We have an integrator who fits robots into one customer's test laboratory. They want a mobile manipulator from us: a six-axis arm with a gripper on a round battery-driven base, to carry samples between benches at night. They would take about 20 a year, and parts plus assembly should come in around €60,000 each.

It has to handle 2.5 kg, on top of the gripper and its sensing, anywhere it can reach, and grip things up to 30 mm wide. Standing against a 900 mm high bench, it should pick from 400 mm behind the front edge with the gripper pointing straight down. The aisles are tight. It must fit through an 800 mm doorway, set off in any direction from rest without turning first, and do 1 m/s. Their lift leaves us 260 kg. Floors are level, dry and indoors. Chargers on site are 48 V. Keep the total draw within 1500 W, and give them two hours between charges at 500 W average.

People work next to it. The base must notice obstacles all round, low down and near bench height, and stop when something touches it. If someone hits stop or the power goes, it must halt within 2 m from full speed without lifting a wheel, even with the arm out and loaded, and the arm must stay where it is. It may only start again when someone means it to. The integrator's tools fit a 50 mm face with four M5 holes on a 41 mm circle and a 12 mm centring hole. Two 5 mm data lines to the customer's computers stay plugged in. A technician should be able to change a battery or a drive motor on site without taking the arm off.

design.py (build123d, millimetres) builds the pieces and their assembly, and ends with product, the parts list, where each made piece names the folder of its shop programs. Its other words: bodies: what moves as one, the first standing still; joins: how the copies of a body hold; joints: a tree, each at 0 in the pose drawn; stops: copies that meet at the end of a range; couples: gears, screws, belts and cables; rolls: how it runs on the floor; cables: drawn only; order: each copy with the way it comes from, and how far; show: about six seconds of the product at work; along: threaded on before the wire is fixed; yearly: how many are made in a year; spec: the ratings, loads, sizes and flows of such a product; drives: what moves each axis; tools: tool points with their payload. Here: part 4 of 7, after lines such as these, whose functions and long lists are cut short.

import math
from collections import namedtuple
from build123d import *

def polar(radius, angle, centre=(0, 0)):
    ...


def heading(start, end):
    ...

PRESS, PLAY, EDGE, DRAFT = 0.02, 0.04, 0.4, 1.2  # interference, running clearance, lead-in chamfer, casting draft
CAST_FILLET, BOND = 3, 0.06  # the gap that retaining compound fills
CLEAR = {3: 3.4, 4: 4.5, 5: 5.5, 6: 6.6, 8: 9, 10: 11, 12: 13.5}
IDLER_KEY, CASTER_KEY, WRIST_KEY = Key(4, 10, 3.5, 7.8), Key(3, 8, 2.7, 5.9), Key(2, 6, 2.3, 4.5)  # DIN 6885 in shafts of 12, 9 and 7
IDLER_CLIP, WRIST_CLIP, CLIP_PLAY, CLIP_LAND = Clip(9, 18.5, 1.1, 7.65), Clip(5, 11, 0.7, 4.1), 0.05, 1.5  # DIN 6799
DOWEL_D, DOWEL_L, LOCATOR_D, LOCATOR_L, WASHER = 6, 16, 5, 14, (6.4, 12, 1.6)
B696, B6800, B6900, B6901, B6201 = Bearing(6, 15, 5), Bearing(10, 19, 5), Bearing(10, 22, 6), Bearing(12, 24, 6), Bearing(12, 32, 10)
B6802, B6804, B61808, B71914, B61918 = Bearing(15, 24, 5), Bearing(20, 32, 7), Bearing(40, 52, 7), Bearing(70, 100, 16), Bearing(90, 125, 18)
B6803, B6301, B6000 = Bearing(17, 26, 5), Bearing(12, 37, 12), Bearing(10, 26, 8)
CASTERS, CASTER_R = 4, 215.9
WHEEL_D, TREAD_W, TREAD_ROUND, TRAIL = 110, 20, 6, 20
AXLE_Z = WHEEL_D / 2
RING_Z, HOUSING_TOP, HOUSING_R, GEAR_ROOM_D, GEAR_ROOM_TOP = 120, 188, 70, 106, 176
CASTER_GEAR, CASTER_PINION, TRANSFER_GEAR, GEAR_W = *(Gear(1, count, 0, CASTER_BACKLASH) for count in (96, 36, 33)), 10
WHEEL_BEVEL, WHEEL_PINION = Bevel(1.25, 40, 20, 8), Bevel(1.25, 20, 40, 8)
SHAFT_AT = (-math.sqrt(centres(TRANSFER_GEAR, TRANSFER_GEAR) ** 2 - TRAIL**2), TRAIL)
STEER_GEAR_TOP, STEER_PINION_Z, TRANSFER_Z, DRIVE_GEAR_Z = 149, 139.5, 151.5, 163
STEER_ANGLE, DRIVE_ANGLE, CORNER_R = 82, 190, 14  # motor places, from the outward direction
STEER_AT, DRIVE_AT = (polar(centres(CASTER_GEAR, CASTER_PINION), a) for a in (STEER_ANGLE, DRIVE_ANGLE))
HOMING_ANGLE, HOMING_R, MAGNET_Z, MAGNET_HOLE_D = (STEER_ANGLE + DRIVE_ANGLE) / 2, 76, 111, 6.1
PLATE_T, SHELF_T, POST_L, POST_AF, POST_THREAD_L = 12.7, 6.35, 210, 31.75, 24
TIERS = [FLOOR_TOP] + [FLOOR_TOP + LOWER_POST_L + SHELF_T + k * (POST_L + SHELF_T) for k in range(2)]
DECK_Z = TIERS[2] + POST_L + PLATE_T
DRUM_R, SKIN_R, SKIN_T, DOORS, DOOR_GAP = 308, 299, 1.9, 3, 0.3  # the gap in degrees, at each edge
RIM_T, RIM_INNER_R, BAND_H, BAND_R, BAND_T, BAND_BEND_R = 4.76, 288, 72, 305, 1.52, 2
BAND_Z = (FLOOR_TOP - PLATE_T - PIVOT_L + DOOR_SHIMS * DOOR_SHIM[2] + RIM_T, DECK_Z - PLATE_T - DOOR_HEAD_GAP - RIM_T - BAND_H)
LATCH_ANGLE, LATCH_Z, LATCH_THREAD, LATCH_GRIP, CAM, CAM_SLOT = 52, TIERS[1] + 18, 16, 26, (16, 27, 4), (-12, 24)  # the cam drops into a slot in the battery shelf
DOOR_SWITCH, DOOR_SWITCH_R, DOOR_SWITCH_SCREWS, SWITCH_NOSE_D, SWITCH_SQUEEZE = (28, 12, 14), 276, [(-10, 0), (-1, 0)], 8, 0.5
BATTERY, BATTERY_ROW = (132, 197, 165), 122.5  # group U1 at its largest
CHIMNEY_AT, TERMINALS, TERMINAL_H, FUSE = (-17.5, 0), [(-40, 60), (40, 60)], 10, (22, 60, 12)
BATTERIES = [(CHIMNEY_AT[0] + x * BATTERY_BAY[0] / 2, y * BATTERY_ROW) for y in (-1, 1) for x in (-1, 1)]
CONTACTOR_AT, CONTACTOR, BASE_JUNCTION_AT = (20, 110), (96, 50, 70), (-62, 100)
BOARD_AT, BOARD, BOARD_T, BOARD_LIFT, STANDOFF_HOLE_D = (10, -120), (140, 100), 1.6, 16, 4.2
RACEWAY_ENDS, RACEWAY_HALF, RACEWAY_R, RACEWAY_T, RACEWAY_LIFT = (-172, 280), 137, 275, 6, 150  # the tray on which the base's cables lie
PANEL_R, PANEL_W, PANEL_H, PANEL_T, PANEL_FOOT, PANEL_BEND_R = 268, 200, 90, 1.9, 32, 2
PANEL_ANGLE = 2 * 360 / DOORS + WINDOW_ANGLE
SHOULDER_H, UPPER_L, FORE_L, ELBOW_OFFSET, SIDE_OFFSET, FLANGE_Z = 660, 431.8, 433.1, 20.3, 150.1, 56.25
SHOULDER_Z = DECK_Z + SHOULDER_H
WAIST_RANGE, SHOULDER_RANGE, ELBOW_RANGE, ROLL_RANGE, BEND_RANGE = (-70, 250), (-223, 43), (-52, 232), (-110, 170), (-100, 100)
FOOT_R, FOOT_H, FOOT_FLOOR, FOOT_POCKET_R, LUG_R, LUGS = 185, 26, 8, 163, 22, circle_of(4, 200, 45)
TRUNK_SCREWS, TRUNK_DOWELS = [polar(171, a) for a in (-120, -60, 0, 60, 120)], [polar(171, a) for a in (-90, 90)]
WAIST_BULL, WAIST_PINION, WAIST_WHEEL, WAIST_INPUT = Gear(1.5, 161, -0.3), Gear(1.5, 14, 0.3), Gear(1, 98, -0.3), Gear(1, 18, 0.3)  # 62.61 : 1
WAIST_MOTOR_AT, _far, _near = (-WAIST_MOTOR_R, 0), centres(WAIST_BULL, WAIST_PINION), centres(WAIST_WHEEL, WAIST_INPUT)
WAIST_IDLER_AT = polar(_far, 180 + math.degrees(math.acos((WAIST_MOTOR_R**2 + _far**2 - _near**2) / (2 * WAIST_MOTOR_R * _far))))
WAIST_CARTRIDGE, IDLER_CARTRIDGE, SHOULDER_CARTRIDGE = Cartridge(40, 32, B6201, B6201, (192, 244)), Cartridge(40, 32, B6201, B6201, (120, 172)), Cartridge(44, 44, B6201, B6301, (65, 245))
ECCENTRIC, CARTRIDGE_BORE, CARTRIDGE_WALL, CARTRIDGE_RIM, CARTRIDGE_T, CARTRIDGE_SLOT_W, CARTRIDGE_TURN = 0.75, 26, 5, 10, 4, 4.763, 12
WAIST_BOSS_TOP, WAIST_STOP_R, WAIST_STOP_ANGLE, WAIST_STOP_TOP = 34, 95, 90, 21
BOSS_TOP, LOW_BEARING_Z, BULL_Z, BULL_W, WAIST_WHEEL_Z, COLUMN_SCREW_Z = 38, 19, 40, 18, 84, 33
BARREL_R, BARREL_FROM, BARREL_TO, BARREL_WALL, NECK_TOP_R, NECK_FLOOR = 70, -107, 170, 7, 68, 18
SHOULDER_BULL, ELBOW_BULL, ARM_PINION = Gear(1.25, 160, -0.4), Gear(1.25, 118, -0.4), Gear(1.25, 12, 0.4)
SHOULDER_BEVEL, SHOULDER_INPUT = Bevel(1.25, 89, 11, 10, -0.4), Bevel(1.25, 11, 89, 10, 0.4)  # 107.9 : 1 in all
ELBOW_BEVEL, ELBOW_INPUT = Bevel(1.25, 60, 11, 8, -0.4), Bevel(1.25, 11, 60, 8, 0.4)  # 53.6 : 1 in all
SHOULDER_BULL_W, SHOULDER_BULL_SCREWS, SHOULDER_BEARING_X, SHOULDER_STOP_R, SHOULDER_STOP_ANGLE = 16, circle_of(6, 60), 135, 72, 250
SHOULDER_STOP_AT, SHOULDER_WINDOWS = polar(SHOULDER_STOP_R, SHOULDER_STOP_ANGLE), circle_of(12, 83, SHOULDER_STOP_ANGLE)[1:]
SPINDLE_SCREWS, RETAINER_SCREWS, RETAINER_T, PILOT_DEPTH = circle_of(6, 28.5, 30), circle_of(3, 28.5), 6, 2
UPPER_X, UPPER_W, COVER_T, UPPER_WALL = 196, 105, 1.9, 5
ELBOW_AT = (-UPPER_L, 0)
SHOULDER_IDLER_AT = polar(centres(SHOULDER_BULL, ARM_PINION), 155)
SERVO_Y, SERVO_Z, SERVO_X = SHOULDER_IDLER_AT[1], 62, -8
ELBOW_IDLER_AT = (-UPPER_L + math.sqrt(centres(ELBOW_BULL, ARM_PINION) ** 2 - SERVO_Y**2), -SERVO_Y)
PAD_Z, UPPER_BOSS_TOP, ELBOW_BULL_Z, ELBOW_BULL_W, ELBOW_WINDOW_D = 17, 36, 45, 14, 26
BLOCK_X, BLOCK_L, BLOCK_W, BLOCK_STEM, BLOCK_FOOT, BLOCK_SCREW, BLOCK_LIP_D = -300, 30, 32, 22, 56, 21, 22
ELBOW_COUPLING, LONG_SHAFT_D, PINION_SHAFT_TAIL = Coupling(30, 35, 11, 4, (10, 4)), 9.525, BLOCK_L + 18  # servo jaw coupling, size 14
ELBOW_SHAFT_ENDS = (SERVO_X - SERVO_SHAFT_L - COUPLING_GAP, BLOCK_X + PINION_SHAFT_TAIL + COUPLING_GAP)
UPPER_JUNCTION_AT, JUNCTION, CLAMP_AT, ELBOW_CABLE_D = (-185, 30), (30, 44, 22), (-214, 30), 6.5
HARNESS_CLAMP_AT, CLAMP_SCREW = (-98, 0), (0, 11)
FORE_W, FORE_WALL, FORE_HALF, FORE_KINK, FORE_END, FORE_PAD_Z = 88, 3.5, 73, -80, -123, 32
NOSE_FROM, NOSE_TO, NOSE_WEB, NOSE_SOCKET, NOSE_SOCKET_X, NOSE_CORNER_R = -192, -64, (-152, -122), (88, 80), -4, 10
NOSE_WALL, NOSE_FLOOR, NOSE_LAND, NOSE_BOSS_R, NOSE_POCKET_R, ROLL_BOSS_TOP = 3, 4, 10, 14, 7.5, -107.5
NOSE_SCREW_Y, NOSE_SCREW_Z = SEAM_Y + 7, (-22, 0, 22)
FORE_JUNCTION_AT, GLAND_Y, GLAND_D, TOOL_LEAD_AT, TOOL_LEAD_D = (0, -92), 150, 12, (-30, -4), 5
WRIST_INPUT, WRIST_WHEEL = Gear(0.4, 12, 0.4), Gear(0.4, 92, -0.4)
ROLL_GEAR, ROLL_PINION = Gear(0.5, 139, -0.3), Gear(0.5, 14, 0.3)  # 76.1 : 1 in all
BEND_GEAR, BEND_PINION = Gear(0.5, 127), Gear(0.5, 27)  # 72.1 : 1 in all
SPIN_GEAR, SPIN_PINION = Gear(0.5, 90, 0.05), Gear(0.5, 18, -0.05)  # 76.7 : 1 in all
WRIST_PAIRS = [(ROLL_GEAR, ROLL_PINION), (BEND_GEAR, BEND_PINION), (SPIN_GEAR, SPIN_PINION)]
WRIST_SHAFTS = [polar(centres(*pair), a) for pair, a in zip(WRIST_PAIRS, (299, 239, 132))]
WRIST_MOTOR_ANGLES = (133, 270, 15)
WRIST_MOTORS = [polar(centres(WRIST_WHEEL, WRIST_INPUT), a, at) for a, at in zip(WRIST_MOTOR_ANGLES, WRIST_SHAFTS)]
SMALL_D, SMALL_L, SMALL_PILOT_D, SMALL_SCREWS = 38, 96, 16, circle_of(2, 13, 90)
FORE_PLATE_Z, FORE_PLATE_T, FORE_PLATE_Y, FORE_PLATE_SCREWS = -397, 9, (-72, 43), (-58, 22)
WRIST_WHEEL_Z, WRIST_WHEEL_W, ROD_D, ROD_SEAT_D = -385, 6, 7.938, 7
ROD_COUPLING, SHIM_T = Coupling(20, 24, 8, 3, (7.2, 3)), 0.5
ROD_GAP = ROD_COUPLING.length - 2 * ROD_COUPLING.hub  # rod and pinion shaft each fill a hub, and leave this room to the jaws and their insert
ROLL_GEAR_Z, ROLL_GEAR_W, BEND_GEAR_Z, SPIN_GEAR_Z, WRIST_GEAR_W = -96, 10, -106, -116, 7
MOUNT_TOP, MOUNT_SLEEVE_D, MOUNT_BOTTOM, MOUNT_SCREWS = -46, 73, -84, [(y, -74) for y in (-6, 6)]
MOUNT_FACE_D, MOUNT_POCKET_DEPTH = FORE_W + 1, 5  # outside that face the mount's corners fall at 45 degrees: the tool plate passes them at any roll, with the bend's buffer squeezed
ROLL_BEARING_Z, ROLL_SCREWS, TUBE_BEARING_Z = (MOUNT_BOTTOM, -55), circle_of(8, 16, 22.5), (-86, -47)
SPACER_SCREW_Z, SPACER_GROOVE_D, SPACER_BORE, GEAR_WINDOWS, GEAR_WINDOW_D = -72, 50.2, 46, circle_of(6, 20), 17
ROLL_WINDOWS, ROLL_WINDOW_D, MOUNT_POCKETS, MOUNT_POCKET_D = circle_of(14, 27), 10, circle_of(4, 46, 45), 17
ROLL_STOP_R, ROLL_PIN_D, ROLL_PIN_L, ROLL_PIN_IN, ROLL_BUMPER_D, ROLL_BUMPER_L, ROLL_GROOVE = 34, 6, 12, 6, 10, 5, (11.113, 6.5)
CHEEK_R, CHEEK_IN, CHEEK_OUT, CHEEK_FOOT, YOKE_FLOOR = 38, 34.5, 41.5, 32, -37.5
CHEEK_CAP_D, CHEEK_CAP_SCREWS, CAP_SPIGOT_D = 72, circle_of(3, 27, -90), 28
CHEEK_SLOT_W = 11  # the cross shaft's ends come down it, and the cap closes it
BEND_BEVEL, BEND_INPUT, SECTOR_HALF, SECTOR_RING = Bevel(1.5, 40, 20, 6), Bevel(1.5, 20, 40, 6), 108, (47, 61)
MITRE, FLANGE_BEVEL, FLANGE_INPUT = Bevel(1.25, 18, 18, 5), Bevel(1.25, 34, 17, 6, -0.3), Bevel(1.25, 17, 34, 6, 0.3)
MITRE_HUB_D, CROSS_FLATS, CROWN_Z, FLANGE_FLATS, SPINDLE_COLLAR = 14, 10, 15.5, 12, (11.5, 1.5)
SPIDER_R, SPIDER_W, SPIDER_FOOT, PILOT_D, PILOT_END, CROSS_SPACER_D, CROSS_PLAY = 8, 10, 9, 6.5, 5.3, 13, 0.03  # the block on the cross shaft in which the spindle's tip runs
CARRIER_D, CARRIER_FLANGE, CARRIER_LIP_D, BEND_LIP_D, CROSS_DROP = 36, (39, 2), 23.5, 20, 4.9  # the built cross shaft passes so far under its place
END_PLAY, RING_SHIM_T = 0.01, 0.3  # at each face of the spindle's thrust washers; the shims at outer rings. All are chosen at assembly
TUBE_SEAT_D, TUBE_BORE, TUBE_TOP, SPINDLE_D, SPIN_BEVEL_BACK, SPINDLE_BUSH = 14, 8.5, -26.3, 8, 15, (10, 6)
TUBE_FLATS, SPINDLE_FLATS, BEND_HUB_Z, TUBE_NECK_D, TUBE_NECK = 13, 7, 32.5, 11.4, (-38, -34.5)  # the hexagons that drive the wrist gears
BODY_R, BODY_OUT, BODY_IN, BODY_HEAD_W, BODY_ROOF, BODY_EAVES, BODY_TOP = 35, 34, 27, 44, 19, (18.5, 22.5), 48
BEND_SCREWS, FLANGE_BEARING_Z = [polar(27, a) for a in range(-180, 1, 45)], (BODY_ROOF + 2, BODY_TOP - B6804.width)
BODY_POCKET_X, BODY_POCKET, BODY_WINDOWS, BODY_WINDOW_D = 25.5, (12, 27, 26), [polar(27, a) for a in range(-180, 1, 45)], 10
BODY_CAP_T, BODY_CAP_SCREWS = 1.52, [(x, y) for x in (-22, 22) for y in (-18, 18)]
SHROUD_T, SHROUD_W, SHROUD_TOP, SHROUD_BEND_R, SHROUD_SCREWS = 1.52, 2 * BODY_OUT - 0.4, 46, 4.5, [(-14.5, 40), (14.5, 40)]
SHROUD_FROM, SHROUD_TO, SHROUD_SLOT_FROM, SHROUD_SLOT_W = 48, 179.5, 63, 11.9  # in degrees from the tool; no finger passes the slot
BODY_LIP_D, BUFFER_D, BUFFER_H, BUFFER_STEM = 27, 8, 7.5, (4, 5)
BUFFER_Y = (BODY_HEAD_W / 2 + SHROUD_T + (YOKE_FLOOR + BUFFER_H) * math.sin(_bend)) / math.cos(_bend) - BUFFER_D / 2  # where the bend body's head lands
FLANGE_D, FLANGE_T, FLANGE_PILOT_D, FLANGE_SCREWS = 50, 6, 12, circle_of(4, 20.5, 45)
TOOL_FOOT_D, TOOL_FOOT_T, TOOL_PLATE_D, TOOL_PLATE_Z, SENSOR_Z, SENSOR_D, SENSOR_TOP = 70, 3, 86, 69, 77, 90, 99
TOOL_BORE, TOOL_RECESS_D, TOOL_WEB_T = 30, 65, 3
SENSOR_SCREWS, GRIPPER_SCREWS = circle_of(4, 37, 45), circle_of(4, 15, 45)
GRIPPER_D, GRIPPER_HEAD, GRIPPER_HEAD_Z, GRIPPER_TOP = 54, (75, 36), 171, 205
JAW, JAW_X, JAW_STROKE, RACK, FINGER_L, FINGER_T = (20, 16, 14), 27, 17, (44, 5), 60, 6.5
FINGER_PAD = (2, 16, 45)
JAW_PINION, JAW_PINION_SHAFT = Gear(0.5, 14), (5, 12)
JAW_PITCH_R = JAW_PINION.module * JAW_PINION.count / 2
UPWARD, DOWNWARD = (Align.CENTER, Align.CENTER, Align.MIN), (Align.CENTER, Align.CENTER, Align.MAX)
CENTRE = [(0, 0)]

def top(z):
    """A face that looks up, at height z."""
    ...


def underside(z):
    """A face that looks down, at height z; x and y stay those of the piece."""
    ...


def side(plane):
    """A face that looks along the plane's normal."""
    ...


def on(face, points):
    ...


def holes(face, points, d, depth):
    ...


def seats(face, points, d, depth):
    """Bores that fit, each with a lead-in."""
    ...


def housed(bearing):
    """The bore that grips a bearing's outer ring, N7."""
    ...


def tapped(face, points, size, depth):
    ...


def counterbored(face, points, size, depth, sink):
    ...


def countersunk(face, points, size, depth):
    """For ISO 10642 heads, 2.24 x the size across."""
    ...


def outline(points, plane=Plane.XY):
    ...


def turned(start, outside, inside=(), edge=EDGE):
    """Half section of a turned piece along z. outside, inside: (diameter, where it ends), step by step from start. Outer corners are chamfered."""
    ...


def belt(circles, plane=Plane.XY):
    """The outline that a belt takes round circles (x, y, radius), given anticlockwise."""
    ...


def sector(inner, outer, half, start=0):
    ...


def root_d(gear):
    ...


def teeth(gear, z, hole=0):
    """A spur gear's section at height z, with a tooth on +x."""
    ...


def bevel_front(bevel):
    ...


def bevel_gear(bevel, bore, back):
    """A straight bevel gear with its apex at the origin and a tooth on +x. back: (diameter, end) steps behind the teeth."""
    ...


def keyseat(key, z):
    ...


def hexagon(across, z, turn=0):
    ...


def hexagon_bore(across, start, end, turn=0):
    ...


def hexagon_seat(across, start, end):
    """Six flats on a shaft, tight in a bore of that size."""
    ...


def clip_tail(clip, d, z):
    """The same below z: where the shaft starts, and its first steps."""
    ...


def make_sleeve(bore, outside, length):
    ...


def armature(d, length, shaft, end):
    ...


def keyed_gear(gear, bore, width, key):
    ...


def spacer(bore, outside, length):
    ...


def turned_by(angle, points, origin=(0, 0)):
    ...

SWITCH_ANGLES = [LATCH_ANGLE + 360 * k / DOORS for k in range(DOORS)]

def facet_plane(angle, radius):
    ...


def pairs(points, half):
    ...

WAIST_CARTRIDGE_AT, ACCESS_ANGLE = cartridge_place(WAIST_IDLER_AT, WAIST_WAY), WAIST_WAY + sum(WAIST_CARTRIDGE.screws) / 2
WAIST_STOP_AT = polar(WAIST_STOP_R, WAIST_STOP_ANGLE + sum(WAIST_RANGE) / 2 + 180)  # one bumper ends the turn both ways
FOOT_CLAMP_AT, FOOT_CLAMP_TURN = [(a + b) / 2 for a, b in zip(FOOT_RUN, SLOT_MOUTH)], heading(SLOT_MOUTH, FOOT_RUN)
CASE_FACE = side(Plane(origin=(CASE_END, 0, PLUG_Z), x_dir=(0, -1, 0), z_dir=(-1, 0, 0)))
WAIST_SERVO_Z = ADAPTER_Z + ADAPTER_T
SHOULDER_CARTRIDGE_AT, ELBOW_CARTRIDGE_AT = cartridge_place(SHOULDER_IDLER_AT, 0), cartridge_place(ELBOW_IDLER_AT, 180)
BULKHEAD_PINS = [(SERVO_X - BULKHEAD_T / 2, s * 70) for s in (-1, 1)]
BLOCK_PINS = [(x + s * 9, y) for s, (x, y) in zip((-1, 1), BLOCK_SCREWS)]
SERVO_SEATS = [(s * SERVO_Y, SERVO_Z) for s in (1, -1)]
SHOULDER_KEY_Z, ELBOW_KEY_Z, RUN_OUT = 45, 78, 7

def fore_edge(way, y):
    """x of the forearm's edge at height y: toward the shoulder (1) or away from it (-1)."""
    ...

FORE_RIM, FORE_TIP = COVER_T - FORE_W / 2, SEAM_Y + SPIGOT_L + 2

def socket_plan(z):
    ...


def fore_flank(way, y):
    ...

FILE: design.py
def make_wrist_rotor():
    """Its pinion is cut on the shaft."""
    with BuildPart() as part:
        start = FORE_PLATE_Z - WRIST_WHEEL_Z - WRIST_WHEEL_W - 1
        armature(SMALL_D, SMALL_L, 6, start + WRIST_WHEEL_W + 2)
        extrude(teeth(WRIST_INPUT, start), WRIST_WHEEL_W + 3, dir=(0, 0, 1))
    return part.part


def make_wrist_wheel():
    return keyed_gear(WRIST_WHEEL, ROD_SEAT_D, WRIST_WHEEL_W, WRIST_KEY)


ROD_COUPLING_Z = NOSE_WEB[0] - 2 - ROD_COUPLING.length / 2
WRIST_SHAFT_END = ROD_COUPLING_Z + ROD_GAP / 2
ROD_BEARING_Z = FORE_PLATE_Z + FORE_PLATE_T - B696.width
ROD_KEY_Z, BEND_KEY_Z = WRIST_WHEEL_Z + WRIST_WHEEL_W / 2 - 0.5, BEND_GEAR_Z + WRIST_GEAR_W / 2


def make_wrist_rod():
    with BuildPart() as part:
        steps = [(B696.bore, ROD_BEARING_Z + B696.width + 1.4), (ROD_SEAT_D - BOND, WRIST_WHEEL_Z + WRIST_WHEEL_W), (ROD_D, ROD_COUPLING_Z - ROD_GAP / 2)]
        revolve(turned(ROD_BEARING_Z, steps, edge=0.3), Axis.Z)
        keyseat(WRIST_KEY, ROD_KEY_Z)
    return part.part


def wrist_side(way, x):
    return side(Plane(origin=(way * x, 0, 0), x_dir=(0, way, 0), z_dir=(way, 0, 0)))


def nose_flank(way):
    return side(Plane(origin=(0, fore_edge(way, NOSE_SCREW_Y) - ELBOW_OFFSET, NOSE_SCREW_Y - FORE_L), x_dir=(1, 0, 0), z_dir=(0, way, 0)))


def nose_room(z, size, middle, *solid):
    """A pocket in the nose, less the outlines that stand in it, with the corners that the cutter leaves."""
    with BuildSketch(Plane.XY.offset(z)) as sketch:
        with Locations((0, middle)):
            Rectangle(*size)
        for shape in solid:
            add(shape, mode=Mode.SUBTRACT)
        add(sketch.faces().sort_by(SortBy.AREA)[-1], mode=Mode.REPLACE)
        offset(amount=-NOSE_POCKET_R, kind=Kind.ARC)
        offset(amount=NOSE_POCKET_R, kind=Kind.ARC)
    return sketch.sketch


def nose_boss(at, way):
    """Round a shaft's bearings, and from there to the wall that lies that way."""
    with BuildSketch() as sketch:
        with Locations(polar(FORE_W / 2, way, at)):
            SlotCenterToCenter(FORE_W, 2 * NOSE_BOSS_R, rotation=way)
    return sketch.sketch


def front_room(z, *solid):
    """Four lands are left, which are bored for the wrist mount."""
    with BuildSketch() as lands:
        with PolarLocations(FORE_W / 2, 4):
            RectangleRounded(FORE_W - MOUNT_SLEEVE_D + 2, 2 * NOSE_LAND, 1)
    return nose_room(z, (FORE_W - 2 * NOSE_WALL,) * 2, 0, lands.sketch, *solid)


def deep_room():
    return front_room(NOSE_WEB[1], nose_boss(WRIST_SHAFTS[0], -90))


def rear_room():
    return nose_room(NOSE_WEB[0], (NOSE_SOCKET[1] - 2, NOSE_SOCKET[0] - 4), NOSE_SOCKET_X + 1, *map(nose_boss, WRIST_SHAFTS, (-90, -90, 180)))


def make_forearm_nose():
    with BuildPart() as part:
        corners = [(fore_edge(s, FORE_L + z) - ELBOW_OFFSET, z) for s, z in ((-1, NOSE_FROM), (1, NOSE_FROM), (1, NOSE_TO), (-1, NOSE_TO))]
        extrude(outline(corners, Plane.YZ), FORE_W / 2, both=True)
        extrude(socket_plan(NOSE_FROM), NOSE_WEB[0] - NOSE_FROM, dir=(0, 0, 1), mode=Mode.SUBTRACT)
        extrude(rear_room(), NOSE_WEB[1] - NOSE_FLOOR - NOSE_WEB[0], dir=(0, 0, 1), mode=Mode.SUBTRACT)
        extrude(front_room(ROLL_BOSS_TOP), NOSE_TO - ROLL_BOSS_TOP, dir=(0, 0, 1), mode=Mode.SUBTRACT)
        extrude(deep_room(), ROLL_BOSS_TOP - NOSE_WEB[1], dir=(0, 0, 1), mode=Mode.SUBTRACT)
        holes(top(NOSE_TO), CENTRE, MOUNT_SLEEVE_D, NOSE_TO - ROLL_BOSS_TOP)
        for at, z in zip(WRIST_SHAFTS, PINION_BEARING_Z):
            seats(underside(NOSE_WEB[0]), [at], housed(B6900), z + B6900.width - NOSE_WEB[0])
        holes(underside(NOSE_WEB[0]), WRIST_SHAFTS, 15, ROLL_BOSS_TOP - NOSE_WEB[0])
        for way in (-1, 1):
            countersunk(wrist_side(way, FORE_W / 2), MOUNT_SCREWS, 4, 10)
            countersunk(nose_flank(way), pairs(CENTRE, NOSE_SCREW_Z[-1]) + CENTRE, 4, 14)
    return part.part


PINION_BEARING_Z = [z - 3 - B6900.width for z in (ROLL_BOSS_TOP, NOSE_WEB[1], NOSE_WEB[1])]  # of each shaft's upper bearing


def wrist_shaft(k, steps):
    revolve(turned(WRIST_SHAFT_END, [(B6900.bore, NOSE_WEB[0] + B6900.width), (12.5, PINION_BEARING_Z[k]), *steps], edge=0.3), Axis.Z)


def pinion_neck(k, pinion, z):
    """The neck in which the hob runs out: its diameter, where its taper leaves the journal, and where that ends."""
    return root_d(pinion) - 0.1, PINION_BEARING_Z[k] + B6900.width + 0.5, z - RUN_OUT + 0.5


def pinion_on_shaft(k, pinion, z, width):
    """It meshes with a gear so wide that lies at z. Its neck rises to the journal in a taper, without a notch."""
    d, start, end = pinion_neck(k, pinion, z)
    with BuildPart() as part:
        wrist_shaft(k, [(B6900.bore, start), (d, z + width + 0.5)])
        with Locations((0, 0, start)):
            Cone(B6900.bore / 2 - 0.3, d / 2, end - start, align=UPWARD)
        extrude(teeth(pinion, z - 0.5), width + 1, dir=(0, 0, 1))
    return part.part


def make_roll_pinion():
    return pinion_on_shaft(0, ROLL_PINION, ROLL_GEAR_Z, ROLL_GEAR_W)


def make_spin_pinion():
    return pinion_on_shaft(2, SPIN_PINION, SPIN_GEAR_Z, WRIST_GEAR_W)


def make_bend_shaft():
    with BuildPart() as part:
        wrist_shaft(1, [(B6900.bore, BEND_GEAR_Z - 0.5), (ROD_SEAT_D - BOND, BEND_GEAR_Z + WRIST_GEAR_W + 0.5)])
        keyseat(WRIST_KEY, BEND_KEY_Z)
    return part.part


def make_bend_pinion():
    return keyed_gear(BEND_PINION, ROD_SEAT_D, WRIST_GEAR_W + 1, WRIST_KEY)


# ======== Wrist


def wrist_end(way, y):
    """A face that looks along y; its points are (x, z), with x turned round on +y."""
    return side(Plane(origin=(0, way * y, 0), x_dir=(-way, 0, 0), z_dir=(0, way, 0)))


_groove_end = math.degrees((ROLL_GROOVE[0] - ROLL_BUMPER_D) / 2 / ROLL_STOP_R)
ROLL_GROOVE_ENDS = (ROLL_RANGE[0] + _groove_end, ROLL_RANGE[1] - _groove_end)


def roll_groove():
    with BuildSketch(Plane.XY.offset(MOUNT_TOP)) as sketch:
        SlotArc(Edge.make_circle(ROLL_STOP_R, start_angle=ROLL_GROOVE_ENDS[0], end_angle=ROLL_GROOVE_ENDS[1]), ROLL_GROOVE[0])
    return sketch.sketch


def make_wrist_mount():
    """The ends of the groove in its face are the roll's end stops."""
    with BuildPart() as part:
        with BuildSketch(Plane.XY.offset(NOSE_TO)):
            RectangleRounded(FORE_W, FORE_W, 3)
        extrude(amount=MOUNT_TOP - NOSE_TO)
        with Locations((0, 0, NOSE_TO)):
            Cone(MOUNT_FACE_D / 2 + MOUNT_TOP - NOSE_TO, MOUNT_FACE_D / 2, MOUNT_TOP - NOSE_TO, align=UPWARD, mode=Mode.INTERSECT)
        with Locations((0, 0, NOSE_TO)):
            Cylinder((MOUNT_SLEEVE_D - PLAY) / 2, NOSE_TO - MOUNT_BOTTOM, align=DOWNWARD)
        seats(underside(MOUNT_BOTTOM), CENTRE, B61808.outside + PLAY, ROLL_BEARING_Z[1] + B61808.width - MOUNT_BOTTOM)
        holes(underside(MOUNT_BOTTOM), CENTRE, B61808.outside - 5, MOUNT_TOP - MOUNT_BOTTOM)
        holes(underside(NOSE_TO), MOUNT_POCKETS, MOUNT_POCKET_D, MOUNT_POCKET_DEPTH)
        extrude(roll_groove(), ROLL_GROOVE[1], dir=(0, 0, -1), mode=Mode.SUBTRACT)
        for way in (-1, 1):
            holes(wrist_side(way, MOUNT_SLEEVE_D / 2), MOUNT_SCREWS, 4, 14)
            holes(wrist_end(way, MOUNT_SLEEVE_D / 2), [(0, SPACER_SCREW_Z)], 4, 14)
    return part.part


def make_roll_spacer():
    """Two set screws stand in its groove, and so hold the bearings in the mount."""
    with BuildPart() as part:
        d, start, end = B61808.outside - 0.2, ROLL_BEARING_Z[0] + B61808.width, ROLL_BEARING_Z[1]
        outside = [(d, SPACER_SCREW_Z - 2.1), (SPACER_GROOVE_D, SPACER_SCREW_Z + 2.1), (d, end)]
        revolve(turned(start, outside, [(SPACER_BORE, end)], 0.2), Axis.Z)
    return part.part


ROLL_COLLAR_D, YOKE_Z, YOKE_BLANK_D = 43.5, MOUNT_TOP + 0.5, 114.3
CROSS_END = CHEEK_OUT


def yoke_blank():
    outside = [(B61808.bore, ROLL_BEARING_Z[1] + B61808.width), (ROLL_COLLAR_D, YOKE_Z), (YOKE_BLANK_D, CHEEK_R)]
    return turned(TUBE_BEARING_Z[0], outside, [(housed(B6802), TUBE_BEARING_Z[1] + B6802.width + RING_SHIM_T), (21, YOKE_FLOOR + 1), (0, CHEEK_R)])


def cheek():
    return belt([(4 - CHEEK_FOOT, YOKE_Z - 50, 4), (CHEEK_FOOT - 4, YOKE_Z - 50, 4), (0, 0, CHEEK_R)], Plane.YZ)


def cheek_slot():
    with BuildSketch(Plane.YZ) as sketch:
        Rectangle(CHEEK_SLOT_W, CHEEK_R + CHEEK_SLOT_W, align=(Align.CENTER, Align.MIN))
    return sketch.sketch


def make_roll_housing():
    with BuildPart() as part:
        revolve(yoke_blank(), Axis.Z)
        extrude(cheek(), CHEEK_OUT, both=True, mode=Mode.INTERSECT)
        with Locations((0, 0, YOKE_FLOOR)):
            Box(2 * CHEEK_IN, 4 * CHEEK_R, 4 * CHEEK_R, align=UPWARD, mode=Mode.SUBTRACT)
        for way in (-1, 1):
            seats(wrist_side(way, CHEEK_OUT), CENTRE, CAP_SPIGOT_D, CHEEK_OUT)
            holes(wrist_side(way, CHEEK_OUT), CHEEK_CAP_SCREWS, 3, CHEEK_OUT - CHEEK_IN)
        extrude(cheek_slot(), CHEEK_OUT, both=True, mode=Mode.SUBTRACT)
        holes(top(YOKE_FLOOR), [(0, s * BUFFER_Y) for s in (-1, 1)], BUFFER_STEM[0], BUFFER_STEM[1] + 0.5)
        holes(underside(YOKE_Z), [(ROLL_STOP_R, 0)], ROLL_PIN_D, ROLL_PIN_IN)
        tapped(underside(TUBE_BEARING_Z[0]), ROLL_SCREWS, 3, 9)
    return part.part


def make_bend_buffer():
    with BuildPart() as part:
        Cylinder(BUFFER_D / 2, BUFFER_H, align=UPWARD)
        Cylinder(BUFFER_STEM[0] / 2, BUFFER_STEM[1], align=DOWNWARD)
    return part.part


def make_cheek_cap():
    """It carries one of the bend's two bearings, and ties the slotted cheek together."""
    with BuildPart() as part:
        end = FORE_W / 2 - CHEEK_OUT
        revolve(turned(CHEEK_IN + 0.2 - CHEEK_OUT, [(CAP_SPIGOT_D - PLAY / 2, 0), (CHEEK_CAP_D, end)], [(housed(B6900), CROSS_END - CHEEK_OUT), (BEND_LIP_D - 1, 0.7), (0, end)]), Axis.Z)
        countersunk(top(end), CHEEK_CAP_SCREWS, 3, end)
    return part.part


def make_roll_gear():
    with BuildPart() as part:
        face = ROLL_GEAR_Z + ROLL_GEAR_W
        revolve(turned(ROLL_GEAR_Z, [(ROLL_COLLAR_D, MOUNT_BOTTOM)], [(20, face), (B61808.bore + PLAY, MOUNT_BOTTOM)], 0.3), Axis.Z)
        extrude(teeth(ROLL_GEAR, ROLL_GEAR_Z, B61808.bore + 1.5), ROLL_GEAR_W, dir=(0, 0, 1))
        counterbored(underside(ROLL_GEAR_Z), ROLL_SCREWS, 3, ROLL_GEAR_W, 3.5)
        holes(underside(ROLL_GEAR_Z), ROLL_WINDOWS, ROLL_WINDOW_D, ROLL_GEAR_W)
    return part.part


def make_bend_gear():
    with BuildPart() as part:
        extrude(teeth(BEND_GEAR, 0), WRIST_GEAR_W, dir=(0, 0, 1))
        hexagon_bore(TUBE_FLATS, 0, WRIST_GEAR_W)
        holes(top(WRIST_GEAR_W), GEAR_WINDOWS, GEAR_WINDOW_D, WRIST_GEAR_W)
    return part.part


SPIN_HUB_TOP, SPIN_FRONT = BEND_GEAR_Z - END_PLAY - SHIM_T, bevel_front(MITRE)


def make_spin_gear():
    with BuildPart() as part:
        revolve(turned(SPIN_GEAR_Z, [(16, SPIN_HUB_TOP)], edge=0.3), Axis.Z)
        extrude(teeth(SPIN_GEAR, SPIN_GEAR_Z, 10), WRIST_GEAR_W, dir=(0, 0, 1))
        hexagon_bore(SPINDLE_FLATS, SPIN_GEAR_Z, SPIN_HUB_TOP)
    return part.part


def hexagon_bevel(bevel, across, back):
    """Its bore lies square to the wrist when a gap of its teeth is on +x."""
    with BuildPart() as part:
        add(bevel_gear(bevel, across - 1, back))
        hexagon_bore(across, 0, back[-1][1], -180 / bevel.count)
    return part.part


COLLAR_Z = TUBE_TOP + SHIM_T + 2 * END_PLAY  # the washer under the collar sets the mitres' mesh, the one over the spin gear takes the float out
TUBE_SEATS, SPINDLE_SEATS = [(BEND_GEAR_Z, BEND_GEAR_Z + WRIST_GEAR_W), (-BEND_HUB_Z, TUBE_TOP)], [(SPIN_GEAR_Z, SPIN_HUB_TOP), (-SPIN_BEVEL_BACK, -SPIN_FRONT)]


def make_bend_tube():
    with BuildPart() as part:
        seat, journal = TUBE_SEAT_D, B6802.bore
        outside = [(seat, BEND_GEAR_Z + WRIST_GEAR_W), (journal, TUBE_BEARING_Z[0] + B6802.width), (17.5, TUBE_BEARING_Z[1]), (journal, TUBE_NECK[0]), (TUBE_NECK_D, TUBE_NECK[1]), (seat, TUBE_TOP)]
        inside = [(SPINDLE_BUSH[0], BEND_GEAR_Z + SPINDLE_BUSH[1]), (TUBE_BORE, TUBE_TOP - SPINDLE_BUSH[1]), (SPINDLE_BUSH[0], TUBE_TOP)]
        revolve(turned(BEND_GEAR_Z, outside, inside, 0.3), Axis.Z)
        for ends in TUBE_SEATS:
            hexagon_seat(TUBE_FLATS, *ends)
    return part.part


def make_spin_spindle():
    """Its hardened tip runs in the spider, so that its mitre gear lies between two bearings."""
    with BuildPart() as part:
        start, tail = clip_tail(WRIST_CLIP, SPINDLE_FLATS, SPIN_GEAR_Z)
        collar = [(ROD_D, COLLAR_Z), (SPINDLE_COLLAR[0], COLLAR_Z + SPINDLE_COLLAR[1])]
        revolve(turned(start, [*tail, *collar, (ROD_D, -SPIN_FRONT), (PILOT_D - CROSS_PLAY, -PILOT_END)], edge=0.3), Axis.Z)
        for ends in SPINDLE_SEATS:
            hexagon_seat(SPINDLE_FLATS, *ends)
    return part.part


SPIDER_DEPTH = SPIN_FRONT - 0.1

def make_spider():
    """It rides on the cross shaft, which lies along z; the spindle comes from +x."""
    with BuildPart() as part:
        extrude(belt([(0, 0, SPIDER_R), *[(SPIDER_DEPTH - 1, s * (SPIDER_FOOT / 2 - 1), 1) for s in (-1, 1)]]), SPIDER_W / 2, both=True)
        seats(top(SPIDER_W / 2), CENTRE, B6900.bore, SPIDER_W)
        seats(side(Plane.YZ.offset(SPIDER_DEPTH)), CENTRE, PILOT_D, SPIDER_DEPTH)
    return part.part


def make_cross_spacer():
    return spacer(B6900.bore, CROSS_SPACER_D, BODY_OUT - B6900.width - SPIDER_W / 2 - CROSS_PLAY)


def make_idler_spacer():
    return make_sleeve(B6900.bore, CROSS_SPACER_D, SPIN_FRONT - SPIDER_W / 2 - CROSS_PLAY)


def make_bearing_carrier():
    """It closes the hole by which the built cross shaft enters the bend body."""
    with BuildPart() as part:
        outside = [(CARRIER_D + PRESS, BODY_OUT - CARRIER_FLANGE[1]), (CARRIER_FLANGE[0] - 0.2, BODY_OUT)]
        revolve(turned(BODY_IN, outside, [(CARRIER_LIP_D, BODY_OUT - B6803.width), (housed(B6803), BODY_OUT)], 0.3), Axis.Z)
    return part.part


def body_pocket(way):
    with BuildSketch(Plane.XY.offset(BODY_TOP)) as sketch:
        with Locations((way * BODY_POCKET_X, 0)):
            RectangleRounded(*BODY_POCKET[:2], 5)
    return sketch.sketch


def body_eave(way):
    """The bend's pinion swings in here."""
    with BuildSketch(Plane.XY.offset(BODY_EAVES[1])) as sketch:
        with Locations((0, way * (BODY_EAVES[0] + BODY_R / 2))):
            RectangleRounded(2 * BODY_IN, BODY_R, 6)
    return sketch.sketch


def make_bend_body():
    with BuildPart() as part:
        with BuildSketch(Plane.YZ) as sketch:
            Circle(BODY_R)
            Rectangle(BODY_HEAD_W, BODY_TOP, align=(Align.CENTER, Align.MIN))
            fillet(sketch.vertices().filter_by(lambda v: 1 < v.Y < BODY_TOP - 1), 6)
        extrude(amount=BODY_OUT, both=True)
        with Locations((0, 0, BODY_ROOF)):
            Box(2 * BODY_IN, 4 * BODY_R, 4 * BODY_R, align=DOWNWARD, mode=Mode.SUBTRACT)
        seats(top(BODY_TOP), CENTRE, housed(B6804), BODY_TOP - FLANGE_BEARING_Z[0])
        for way in (-1, 1):
            extrude(body_eave(way), -BODY_R, mode=Mode.SUBTRACT)
            extrude(body_pocket(way), -BODY_POCKET[2], mode=Mode.SUBTRACT)
        holes(top(BODY_TOP), CENTRE, BODY_LIP_D, BODY_TOP - BODY_ROOF)
        seats(wrist_side(-1, BODY_OUT), CENTRE, housed(B6900), B6900.width)
        holes(wrist_side(-1, BODY_OUT), CENTRE, BEND_LIP_D, BODY_OUT - BODY_IN)
        holes(wrist_side(1, BODY_OUT), CENTRE, *CARRIER_FLANGE)
        holes(wrist_side(1, BODY_OUT), CENTRE, CARRIER_D, BODY_OUT - BODY_IN)
        holes(wrist_side(1, BODY_OUT), BODY_WINDOWS, BODY_WINDOW_D, BODY_OUT - BODY_IN)
        countersunk(wrist_side(-1, BODY_OUT), BEND_SCREWS, 3, BODY_OUT - BODY_IN)
        tapped(top(BODY_TOP), BODY_CAP_SCREWS, 3, 6)
        for way in (-1, 1):
            tapped(wrist_end(way, BODY_HEAD_W / 2), SHROUD_SCREWS, 3, 6)
    return part.part


def make_body_cap():
    with BuildPart() as part:
        with BuildSketch():
            RectangleRounded(2 * BODY_OUT, BODY_HEAD_W, 1.5)
        extrude(amount=BODY_CAP_T)
        holes(top(BODY_CAP_T), CENTRE, BODY_LIP_D, BODY_CAP_T)
        holes(top(BODY_CAP_T), BODY_CAP_SCREWS, CLEAR[3], BODY_CAP_T)
    return part.part


def shroud_tab(depth):
    """A layer so deep in the shroud, as (y, z): the top of its tab, the corner of its bend, and where it meets the bend body's round."""
    y, tangent = BODY_HEAD_W / 2 + depth, polar(BODY_R + depth, 90 - SHROUD_FROM)
    return (y, SHROUD_TOP), (y, tangent[1] + (tangent[0] - y) * math.tan(math.radians(SHROUD_FROM))), tangent


def make_wrist_shroud():
    """One of the two that close the wrist's gears in; the bend tube runs in its slot."""
    with BuildPart() as part:
        with BuildSketch(Plane.YZ):
            with BuildLine():
                for depth in (0, SHROUD_T):
                    FilletPolyline(*shroud_tab(depth), radius=SHROUD_BEND_R + SHROUD_T - depth)
                    CenterArc((0, 0), BODY_R + depth, 90 - SHROUD_TO, SHROUD_TO - SHROUD_FROM)
                Line(shroud_tab(0)[0], shroud_tab(SHROUD_T)[0])
                Line(polar(BODY_R, 90 - SHROUD_TO), polar(BODY_R + SHROUD_T, 90 - SHROUD_TO))
            make_face()
        extrude(amount=SHROUD_W / 2, both=True)
        extrude(Plane.YZ * sector(BODY_R - 1, BODY_R + 3, (180 - SHROUD_SLOT_FROM) / 2, -SHROUD_SLOT_FROM / 2), SHROUD_SLOT_W / 2, both=True, mode=Mode.SUBTRACT)
        holes(wrist_end(1, BODY_HEAD_W / 2 + SHROUD_T), SHROUD_SCREWS, CLEAR[3], SHROUD_T)
    return part.part


BEND_BEVEL_SCREWS = turned_by(90, BEND_SCREWS)


def make_bend_bevel():
    """A ring, cut down to a sector; the flange's bevel turns inside it."""
    with BuildPart() as part:
        add(bevel_gear(BEND_BEVEL, SECTOR_RING[0], [(SECTOR_RING[1] - 3, 19), (SECTOR_RING[1], BODY_IN)]))
        extrude(sector(10, BODY_R, 180 - SECTOR_HALF, 180), BODY_IN, dir=(0, 0, 1), mode=Mode.SUBTRACT)
        holes(top(BODY_IN), BEND_BEVEL_SCREWS, 3, 7)
    return part.part


def make_cross_shaft():
    """The flange's bevel pinion is cut on it, and the idler bevel slides up its hexagon to that pinion's face. It turns in the cheek caps, and the bend body swings on it.
    The bearings are tight at the pinion's end; the other end, over which all else is threaded, is a sliding fit."""
    with BuildPart() as part:
        face, journal = bevel_front(FLANGE_INPUT), B6900.bore
        revolve(turned(SPIN_FRONT, [(CROSS_FLATS + 2, face + 1)], edge=1), Axis.Z)
        extrude(hexagon(CROSS_FLATS - PLAY / 2, SPIN_FRONT, -180 / MITRE.count), face - SPIN_FRONT, dir=(0, 0, 1), mode=Mode.INTERSECT)
        add(bevel_gear(FLANGE_INPUT, 0, [(19.5, BODY_OUT - B6803.width), (B6803.bore + PRESS / 2, BODY_OUT - 0.1)]))
        revolve(turned(-CROSS_END, [(journal - PLAY / 2, -BODY_IN), (journal - PLAY, face + 1), (journal + PRESS / 2, CROSS_END)], edge=0.3), Axis.Z)
    return part.part


def make_flange_bevel():
    """It is dished over the mitre gears."""
    with BuildPart() as part:
        add(bevel_gear(FLANGE_BEVEL, FLANGE_FLATS - 1, [(40, 14.5), (34, BODY_ROOF - 1), (23, FLANGE_BEARING_Z[0])]))
        revolve(outline([(0, 0), (15, 0), (15, 9.5), (12.5, 12.5), (9, CROWN_Z), (0, CROWN_Z)], Plane.XZ), Axis.Z, mode=Mode.SUBTRACT)
        hexagon_bore(FLANGE_FLATS, 0, FLANGE_BEARING_Z[0])
    return part.part


FLANGE_SEAT = (CROWN_Z + 0.6, FLANGE_BEARING_Z[0] + SHIM_T)


def flange_blank():
    outside = [(FLANGE_FLATS + 1.5, FLANGE_SEAT[1]), (B6804.bore, BODY_TOP), (23.5, FLANGE_Z - FLANGE_T), (FLANGE_D, FLANGE_Z)]
    return turned(FLANGE_SEAT[0], outside, [(0, 34), (FLANGE_PILOT_D, FLANGE_Z)], 0.3)


def make_tool_flange():
    """The screw in its end draws the bevel home on a shim, which is chosen to preload the two bearings by 0.02."""
    with BuildPart() as part:
        revolve(flange_blank(), Axis.Z)
        hexagon_seat(FLANGE_FLATS, *FLANGE_SEAT)
        tapped(underside(FLANGE_SEAT[0]), CENTRE, 5, 12)
        holes(top(FLANGE_Z), FLANGE_SCREWS, 5, FLANGE_T)
    return part.part


def make_flange_spacer():
    return spacer(BODY_LIP_D + 1.5, B6804.outside - 0.2, FLANGE_BEARING_Z[1] - FLANGE_BEARING_Z[0] - B6804.width - RING_SHIM_T)


# ======== Tool


TOOL_SCREW_Z = FLANGE_Z + 14.5


def make_tool_plate():
    with BuildPart() as part:
        outside = [(FLANGE_PILOT_D - PLAY, FLANGE_Z), (TOOL_FOOT_D, FLANGE_Z + TOOL_FOOT_T), (FLANGE_D, TOOL_PLATE_Z), (TOOL_PLATE_D, SENSOR_Z)]
        inside = [(0, FLANGE_Z + TOOL_FOOT_T), (TOOL_BORE, TOOL_PLATE_Z + TOOL_WEB_T), (TOOL_RECESS_D, SENSOR_Z)]
        revolve(turned(FLANGE_Z - 3, outside, inside), Axis.Z)
        counterbored(top(SENSOR_Z), FLANGE_SCREWS, 5, SENSOR_Z - FLANGE_Z, SENSOR_Z - TOOL_SCREW_Z)
        holes(top(SENSOR_Z), SENSOR_SCREWS, 4, SENSOR_Z - TOOL_PLATE_Z)
    return part.part


def make_force_sensor():
    with BuildPart() as part:
        revolve(turned(SENSOR_Z, [(SENSOR_D, SENSOR_TOP - 6), (SENSOR_D - 2, SENSOR_TOP - 5), (SENSOR_D, SENSOR_TOP)]), Axis.Z)
        counterbored(top(SENSOR_TOP), SENSOR_SCREWS, 4, SENSOR_TOP - SENSOR_Z, 4.5)
        counterbored(underside(SENSOR_Z), GRIPPER_SCREWS, 4, SENSOR_TOP - SENSOR_Z, 5)
    return part.part


JAW_Z, JAW_SCREWS = GRIPPER_TOP - 6, [(5, y) for y in (-4, 4)]


def make_gripper():
    with BuildPart() as part:
        revolve(turned(SENSOR_TOP, [(GRIPPER_D - 10, SENSOR_TOP + 7), (GRIPPER_D, GRIPPER_HEAD_Z - 8), (GRIPPER_D + 10, GRIPPER_HEAD_Z)], edge=1.5), Axis.Z)
        with BuildSketch(Plane.XY.offset(GRIPPER_HEAD_Z)):
            RectangleRounded(*GRIPPER_HEAD, 3)
        extrude(amount=GRIPPER_TOP - GRIPPER_HEAD_Z)
        with Locations((0, 0, JAW_Z - RACK[1] - 0.05)):
            Box(2 * JAW_X + JAW[0] + 0.2, JAW[1] + 0.1, JAW[2], align=UPWARD, mode=Mode.SUBTRACT)
        holes(top(JAW_Z - RACK[1]), CENTRE, JAW_PINION_SHAFT[0] + 0.05, JAW_PINION_SHAFT[1] + 0.05)
        tapped(underside(SENSOR_TOP), GRIPPER_SCREWS, 4, 10)
    return part.part


def make_gripper_pinion():
    with BuildPart() as part:
        extrude(teeth(JAW_PINION, 0), RACK[1] - 0.2, dir=(0, 0, 1))
        Cylinder(JAW_PINION_SHAFT[0] / 2, JAW_PINION_SHAFT[1], align=DOWNWARD)
    return part.part


def make_jaw():
    with BuildPart() as part:
        Box(*JAW, align=UPWARD)
        module, root = JAW_PINION.module, JAW_PITCH_R + 1.25 * JAW_PINION.module
        with BuildSketch():
            with Locations((JAW[0] / 2, root)):
                Rectangle(RACK[0], JAW[1] / 2 - root, align=(Align.MAX, Align.MIN))
            with Locations(*[(math.pi * module * n - JAW_X, root) for n in range(-3, 15)]):
                Trapezoid(2.4 * module, 2.25 * module, 70, rotation=180, align=(Align.CENTER, Align.MIN))
        extrude(amount=RACK[1], dir=(0, 0, -1))
        tapped(top(JAW[2]), JAW_SCREWS, 3, 8)
    return part.part


def make_finger():
    with BuildPart() as part:
        inner, outer = FINGER_PAD[0] - JAW[0] / 2, JAW[0] / 2
        with BuildSketch(Plane.XZ) as sketch:
            Polygon((inner, 0), (outer, 0), (outer, 6), (inner + FINGER_T, 6), (inner + FINGER_T - 3, FINGER_L), (inner, FINGER_L), align=None)
            fillet(sketch.vertices().sort_by_distance((inner + FINGER_T, 6))[0], 3.5)
        extrude(amount=JAW[1] / 2, both=True)
        holes(top(6), JAW_SCREWS, CLEAR[3], 6)
    return part.part


def make_finger_pad():
    with BuildPart() as part:
        with BuildSketch():
            RectangleRounded(FINGER_PAD[2], FINGER_PAD[1], 2)
        extrude(amount=FINGER_PAD[0])
    return part.part


# ======== Where each copy stands

FLIP, ACROSS = Rot(180, 0, 0), Plane.YZ.location
X, Y, Z = Vector(1, 0, 0), Vector(0, 1, 0), Vector(0, 0, 1)


def spin(angle):
    return Rot(0, 0, angle)


def lift(z):
    return Pos(0, 0, z)


def within(frames, *places):
    return [frame * place for frame in frames for place in places]


def facing(origin, z_dir, x_dir):
    return Plane(origin=origin, x_dir=x_dir, z_dir=z_dir).location


def meshed(gear, phase, mate, direction):
    """How far a mate that lies in that direction is turned, so that its teeth stand in the gear's gaps."""
    return direction + 180 + ((direction - phase) * gear.count + 180) / mate.count


def set_screw(z, flat_depth, length):
    return lift(z) * ACROSS * lift(flat_depth + length)


MODULES = [spin(360 * k / CASTERS) * Pos(CASTER_R, 0) for k in range(CASTERS)]
FORKS = [Pos(module.position) for module in MODULES]
AXLES = within(FORKS, Pos(0, TRAIL, AXLE_Z) * ACROSS)
SHAFT_TURN = meshed(TRANSFER_GEAR, 0, TRANSFER_GEAR, heading((0, 0), SHAFT_AT))
SHAFTS = within(FORKS, Pos(*SHAFT_AT) * spin(SHAFT_TURN))
WHEELS = within(AXLES, spin(90 + (180 - SHAFT_TURN * WHEEL_PINION.count) / WHEEL_BEVEL.count))
CASTER_MOTORS = within(MODULES, *[Pos(*at, HOUSING_TOP) * spin(a) for at, a in ((STEER_AT, STEER_ANGLE), (DRIVE_AT, DRIVE_ANGLE))])
_motors = [(Pos(*at) * spin(meshed(CASTER_GEAR, 0, CASTER_PINION, a)), z) for at, a, z in ((STEER_AT, STEER_ANGLE, STEER_PINION_Z), (DRIVE_AT, DRIVE_ANGLE, DRIVE_GEAR_Z))]
MOTOR_PINIONS = within(MODULES, *[axis * lift(z) for axis, z in _motors])
HOMING = within(MODULES, spin(HOMING_ANGLE) * Pos(HOMING_R, 0, RING_Z))
DOOR_TURNS = [spin(360 * k / DOORS) for k in range(DOORS)]
BANDS = within(DOOR_TURNS, *map(lift, BAND_Z))
LATCHES = within(DOOR_TURNS, lift(LATCH_Z) * facet_plane(LATCH_ANGLE, SKIN_R).location)
RIMS = within(BANDS, lift(-RIM_T), lift(BAND_H))
DOOR_SWITCHES = [spin(a) * Pos(DOOR_SWITCH_R, 0, TIERS[2]) for a in SWITCH_ANGLES]
PANEL = Pos(*polar(PANEL_R, PANEL_ANGLE), TIERS[2]) * spin(PANEL_ANGLE + 90)
PANEL_FACE = PANEL * Plane.XZ.location
BATTERY_TOP = TIERS[1] + BATTERY[2]
CELLS = [Pos(x, y, TIERS[1]) * spin(180 * (y < 0)) for x, y in BATTERIES]
PLUS_POLE = CELLS[2] * Pos(*TERMINALS[0], BATTERY[2] + TERMINAL_H)
BOARD_Z = TIERS[2] - SHELF_T + BOARD_LIFT
TRAY_TOP = TIERS[2] + RACEWAY_LIFT + RACEWAY_T

FOOT = lift(DECK_Z)
WAIST_IDLER_TURN = meshed(WAIST_BULL, 0, WAIST_PINION, heading((0, 0), WAIST_IDLER_AT))
WAIST_IDLER = FOOT * Pos(*WAIST_IDLER_AT) * spin(WAIST_IDLER_TURN)
WAIST_MOTOR = FOOT * Pos(*WAIST_MOTOR_AT)
WAIST_ROTOR = WAIST_MOTOR * spin(meshed(WAIST_WHEEL, WAIST_IDLER_TURN, WAIST_INPUT, heading(WAIST_IDLER_AT, WAIST_MOTOR_AT)))
PLUG = FOOT * CASE_FACE[0]
SHOULDER = lift(SHOULDER_Z)
BARREL = SHOULDER * ACROSS
UPPER = BARREL * lift(UPPER_X)
ELBOW = UPPER * Pos(*ELBOW_AT)
SHOULDER_IDLER_TURN = meshed(SHOULDER_BULL, 0, ARM_PINION, heading((0, 0), SHOULDER_IDLER_AT))
ELBOW_IDLER_TURN = meshed(ELBOW_BULL, 0, ARM_PINION, heading(ELBOW_AT, ELBOW_IDLER_AT))
SHOULDER_IDLER, ELBOW_IDLER = UPPER * Pos(*SHOULDER_IDLER_AT) * spin(SHOULDER_IDLER_TURN), UPPER * Pos(*ELBOW_IDLER_AT) * spin(ELBOW_IDLER_TURN)
BULKHEAD = UPPER * Pos(SERVO_X, 0) * ACROSS
BLOCK = UPPER * Pos(BLOCK_X + BLOCK_L, -SERVO_Y) * spin(180) * ACROSS
TRUNK_PIN_SEATS = within([FOOT], *on(top(FOOT_H - 9), TRUNK_DOWELS))
LOCATOR_SEATS = within([UPPER], *on(top(PAD_Z - LOCATOR_L / 2 - 1), BULKHEAD_PINS + BLOCK_PINS))
RETAINERS = [FOOT * lift(LOW_BEARING_Z - RETAINER_T), BARREL * lift(SHOULDER_BEARING_X - RETAINER_T)]


def shoulder_line(x):
    return UPPER * facing((x, SERVO_Y, SERVO_Z), X, -Z) * spin((180 + SHOULDER_IDLER_TURN * SHOULDER_BEVEL.count) / SHOULDER_INPUT.count)


def elbow_line(x):
    return UPPER * facing((x, -SERVO_Y, SERVO_Z), X, Z) * spin((180 - ELBOW_IDLER_TURN * ELBOW_BEVEL.count) / ELBOW_INPUT.count)


SERVOS = [WAIST_MOTOR * lift(WAIST_SERVO_Z), *within([BULKHEAD], *[Pos(*at) * spin(a) for at, a in zip(SERVO_SEATS, (-90, 90))])]
CARTRIDGES = [(WAIST_CARTRIDGE, FOOT * WAIST_CARTRIDGE_AT * lift(WAIST_BOSS_TOP)), (SHOULDER_CARTRIDGE, UPPER * SHOULDER_CARTRIDGE_AT * lift(UPPER_BOSS_TOP)), (IDLER_CARTRIDGE, UPPER * ELBOW_CARTRIDGE_AT * lift(UPPER_BOSS_TOP))]
INNER_SEATS, OUTER_SEATS = [place * Pos(0, ECCENTRIC, -size.inner.width) for size, place in CARTRIDGES], [place * Pos(0, ECCENTRIC, -size.length) for size, place in CARTRIDGES]
WAIST_BUMPER, SHOULDER_BUMPER = FOOT * Pos(*WAIST_STOP_AT, WAIST_STOP_TOP), BARREL * Pos(*SHOULDER_STOP_AT, BARREL_TO + SHOULDER_BULL_W)
HARNESS_CLAMPS = [FOOT * Pos(*FOOT_CLAMP_AT, FOOT_FLOOR) * spin(FOOT_CLAMP_TURN), UPPER * Pos(*HARNESS_CLAMP_AT, PAD_Z) * spin(180)]
FORE = Pos(SIDE_OFFSET, -UPPER_L, SHOULDER_Z) * ACROSS
WRIST = Pos(SIDE_OFFSET, ELBOW_OFFSET - UPPER_L, SHOULDER_Z + FORE_L)
RODS = within([WRIST], *[Pos(*at) for at in WRIST_SHAFTS])
WRIST_PINIONS = [rod * spin(meshed(gear, 0, pinion, heading((0, 0), at))) for rod, (gear, pinion), at in zip(RODS, WRIST_PAIRS, WRIST_SHAFTS)]
SMALL_MOTORS = within([WRIST], *[Pos(*at, FORE_PLATE_Z) * spin(a) * FLIP for a, at in zip(WRIST_MOTOR_ANGLES, WRIST_MOTORS)])
SMALL_ROTORS = within([WRIST], *[Pos(*at, FORE_PLATE_Z) * spin(meshed(WRIST_WHEEL, 0, WRIST_INPUT, a)) * FLIP for a, at in zip(WRIST_MOTOR_ANGLES, WRIST_MOTORS)])
SHROUDS = within([WRIST], spin(0), spin(180))
CHEEKS = [WRIST * wrist_side(way, CHEEK_OUT)[0] for way in (1, -1)]
CROSS = WRIST * facing((0, 0, 0), X, -Z)
BODY_FACES = [WRIST * wrist_side(way, BODY_OUT)[0] for way in (1, -1)]
CROSS_GAP = CROSS_END - B6900.width - BODY_OUT  # shims fill it, and are moved from side to side to set the bevels
JAWS = within([WRIST], *[spin(a) * Pos(JAW_X, 0, JAW_Z) for a in (0, 180)])
JUNCTIONS = [UPPER * Pos(*UPPER_JUNCTION_AT, PAD_Z), FORE * Pos(*FORE_JUNCTION_AT, FORE_PAD_Z) * spin(90) * FLIP, Pos(*BASE_JUNCTION_AT, TIERS[2])]
BEAM_COUPLINGS = [elbow_line(ELBOW_SHAFT_ENDS[0] - ELBOW_COUPLING.hub), elbow_line(ELBOW_SHAFT_ENDS[1] + ELBOW_COUPLING.hub) * FLIP]
ROD_COUPLINGS = within(RODS, lift(ROD_COUPLING_Z - ROD_COUPLING.length / 2))
GLAND = FORE * fore_flank(1, GLAND_Y)[0] * lift(FORE_RIM * math.tan(math.radians(DRAFT)) + 0.2)
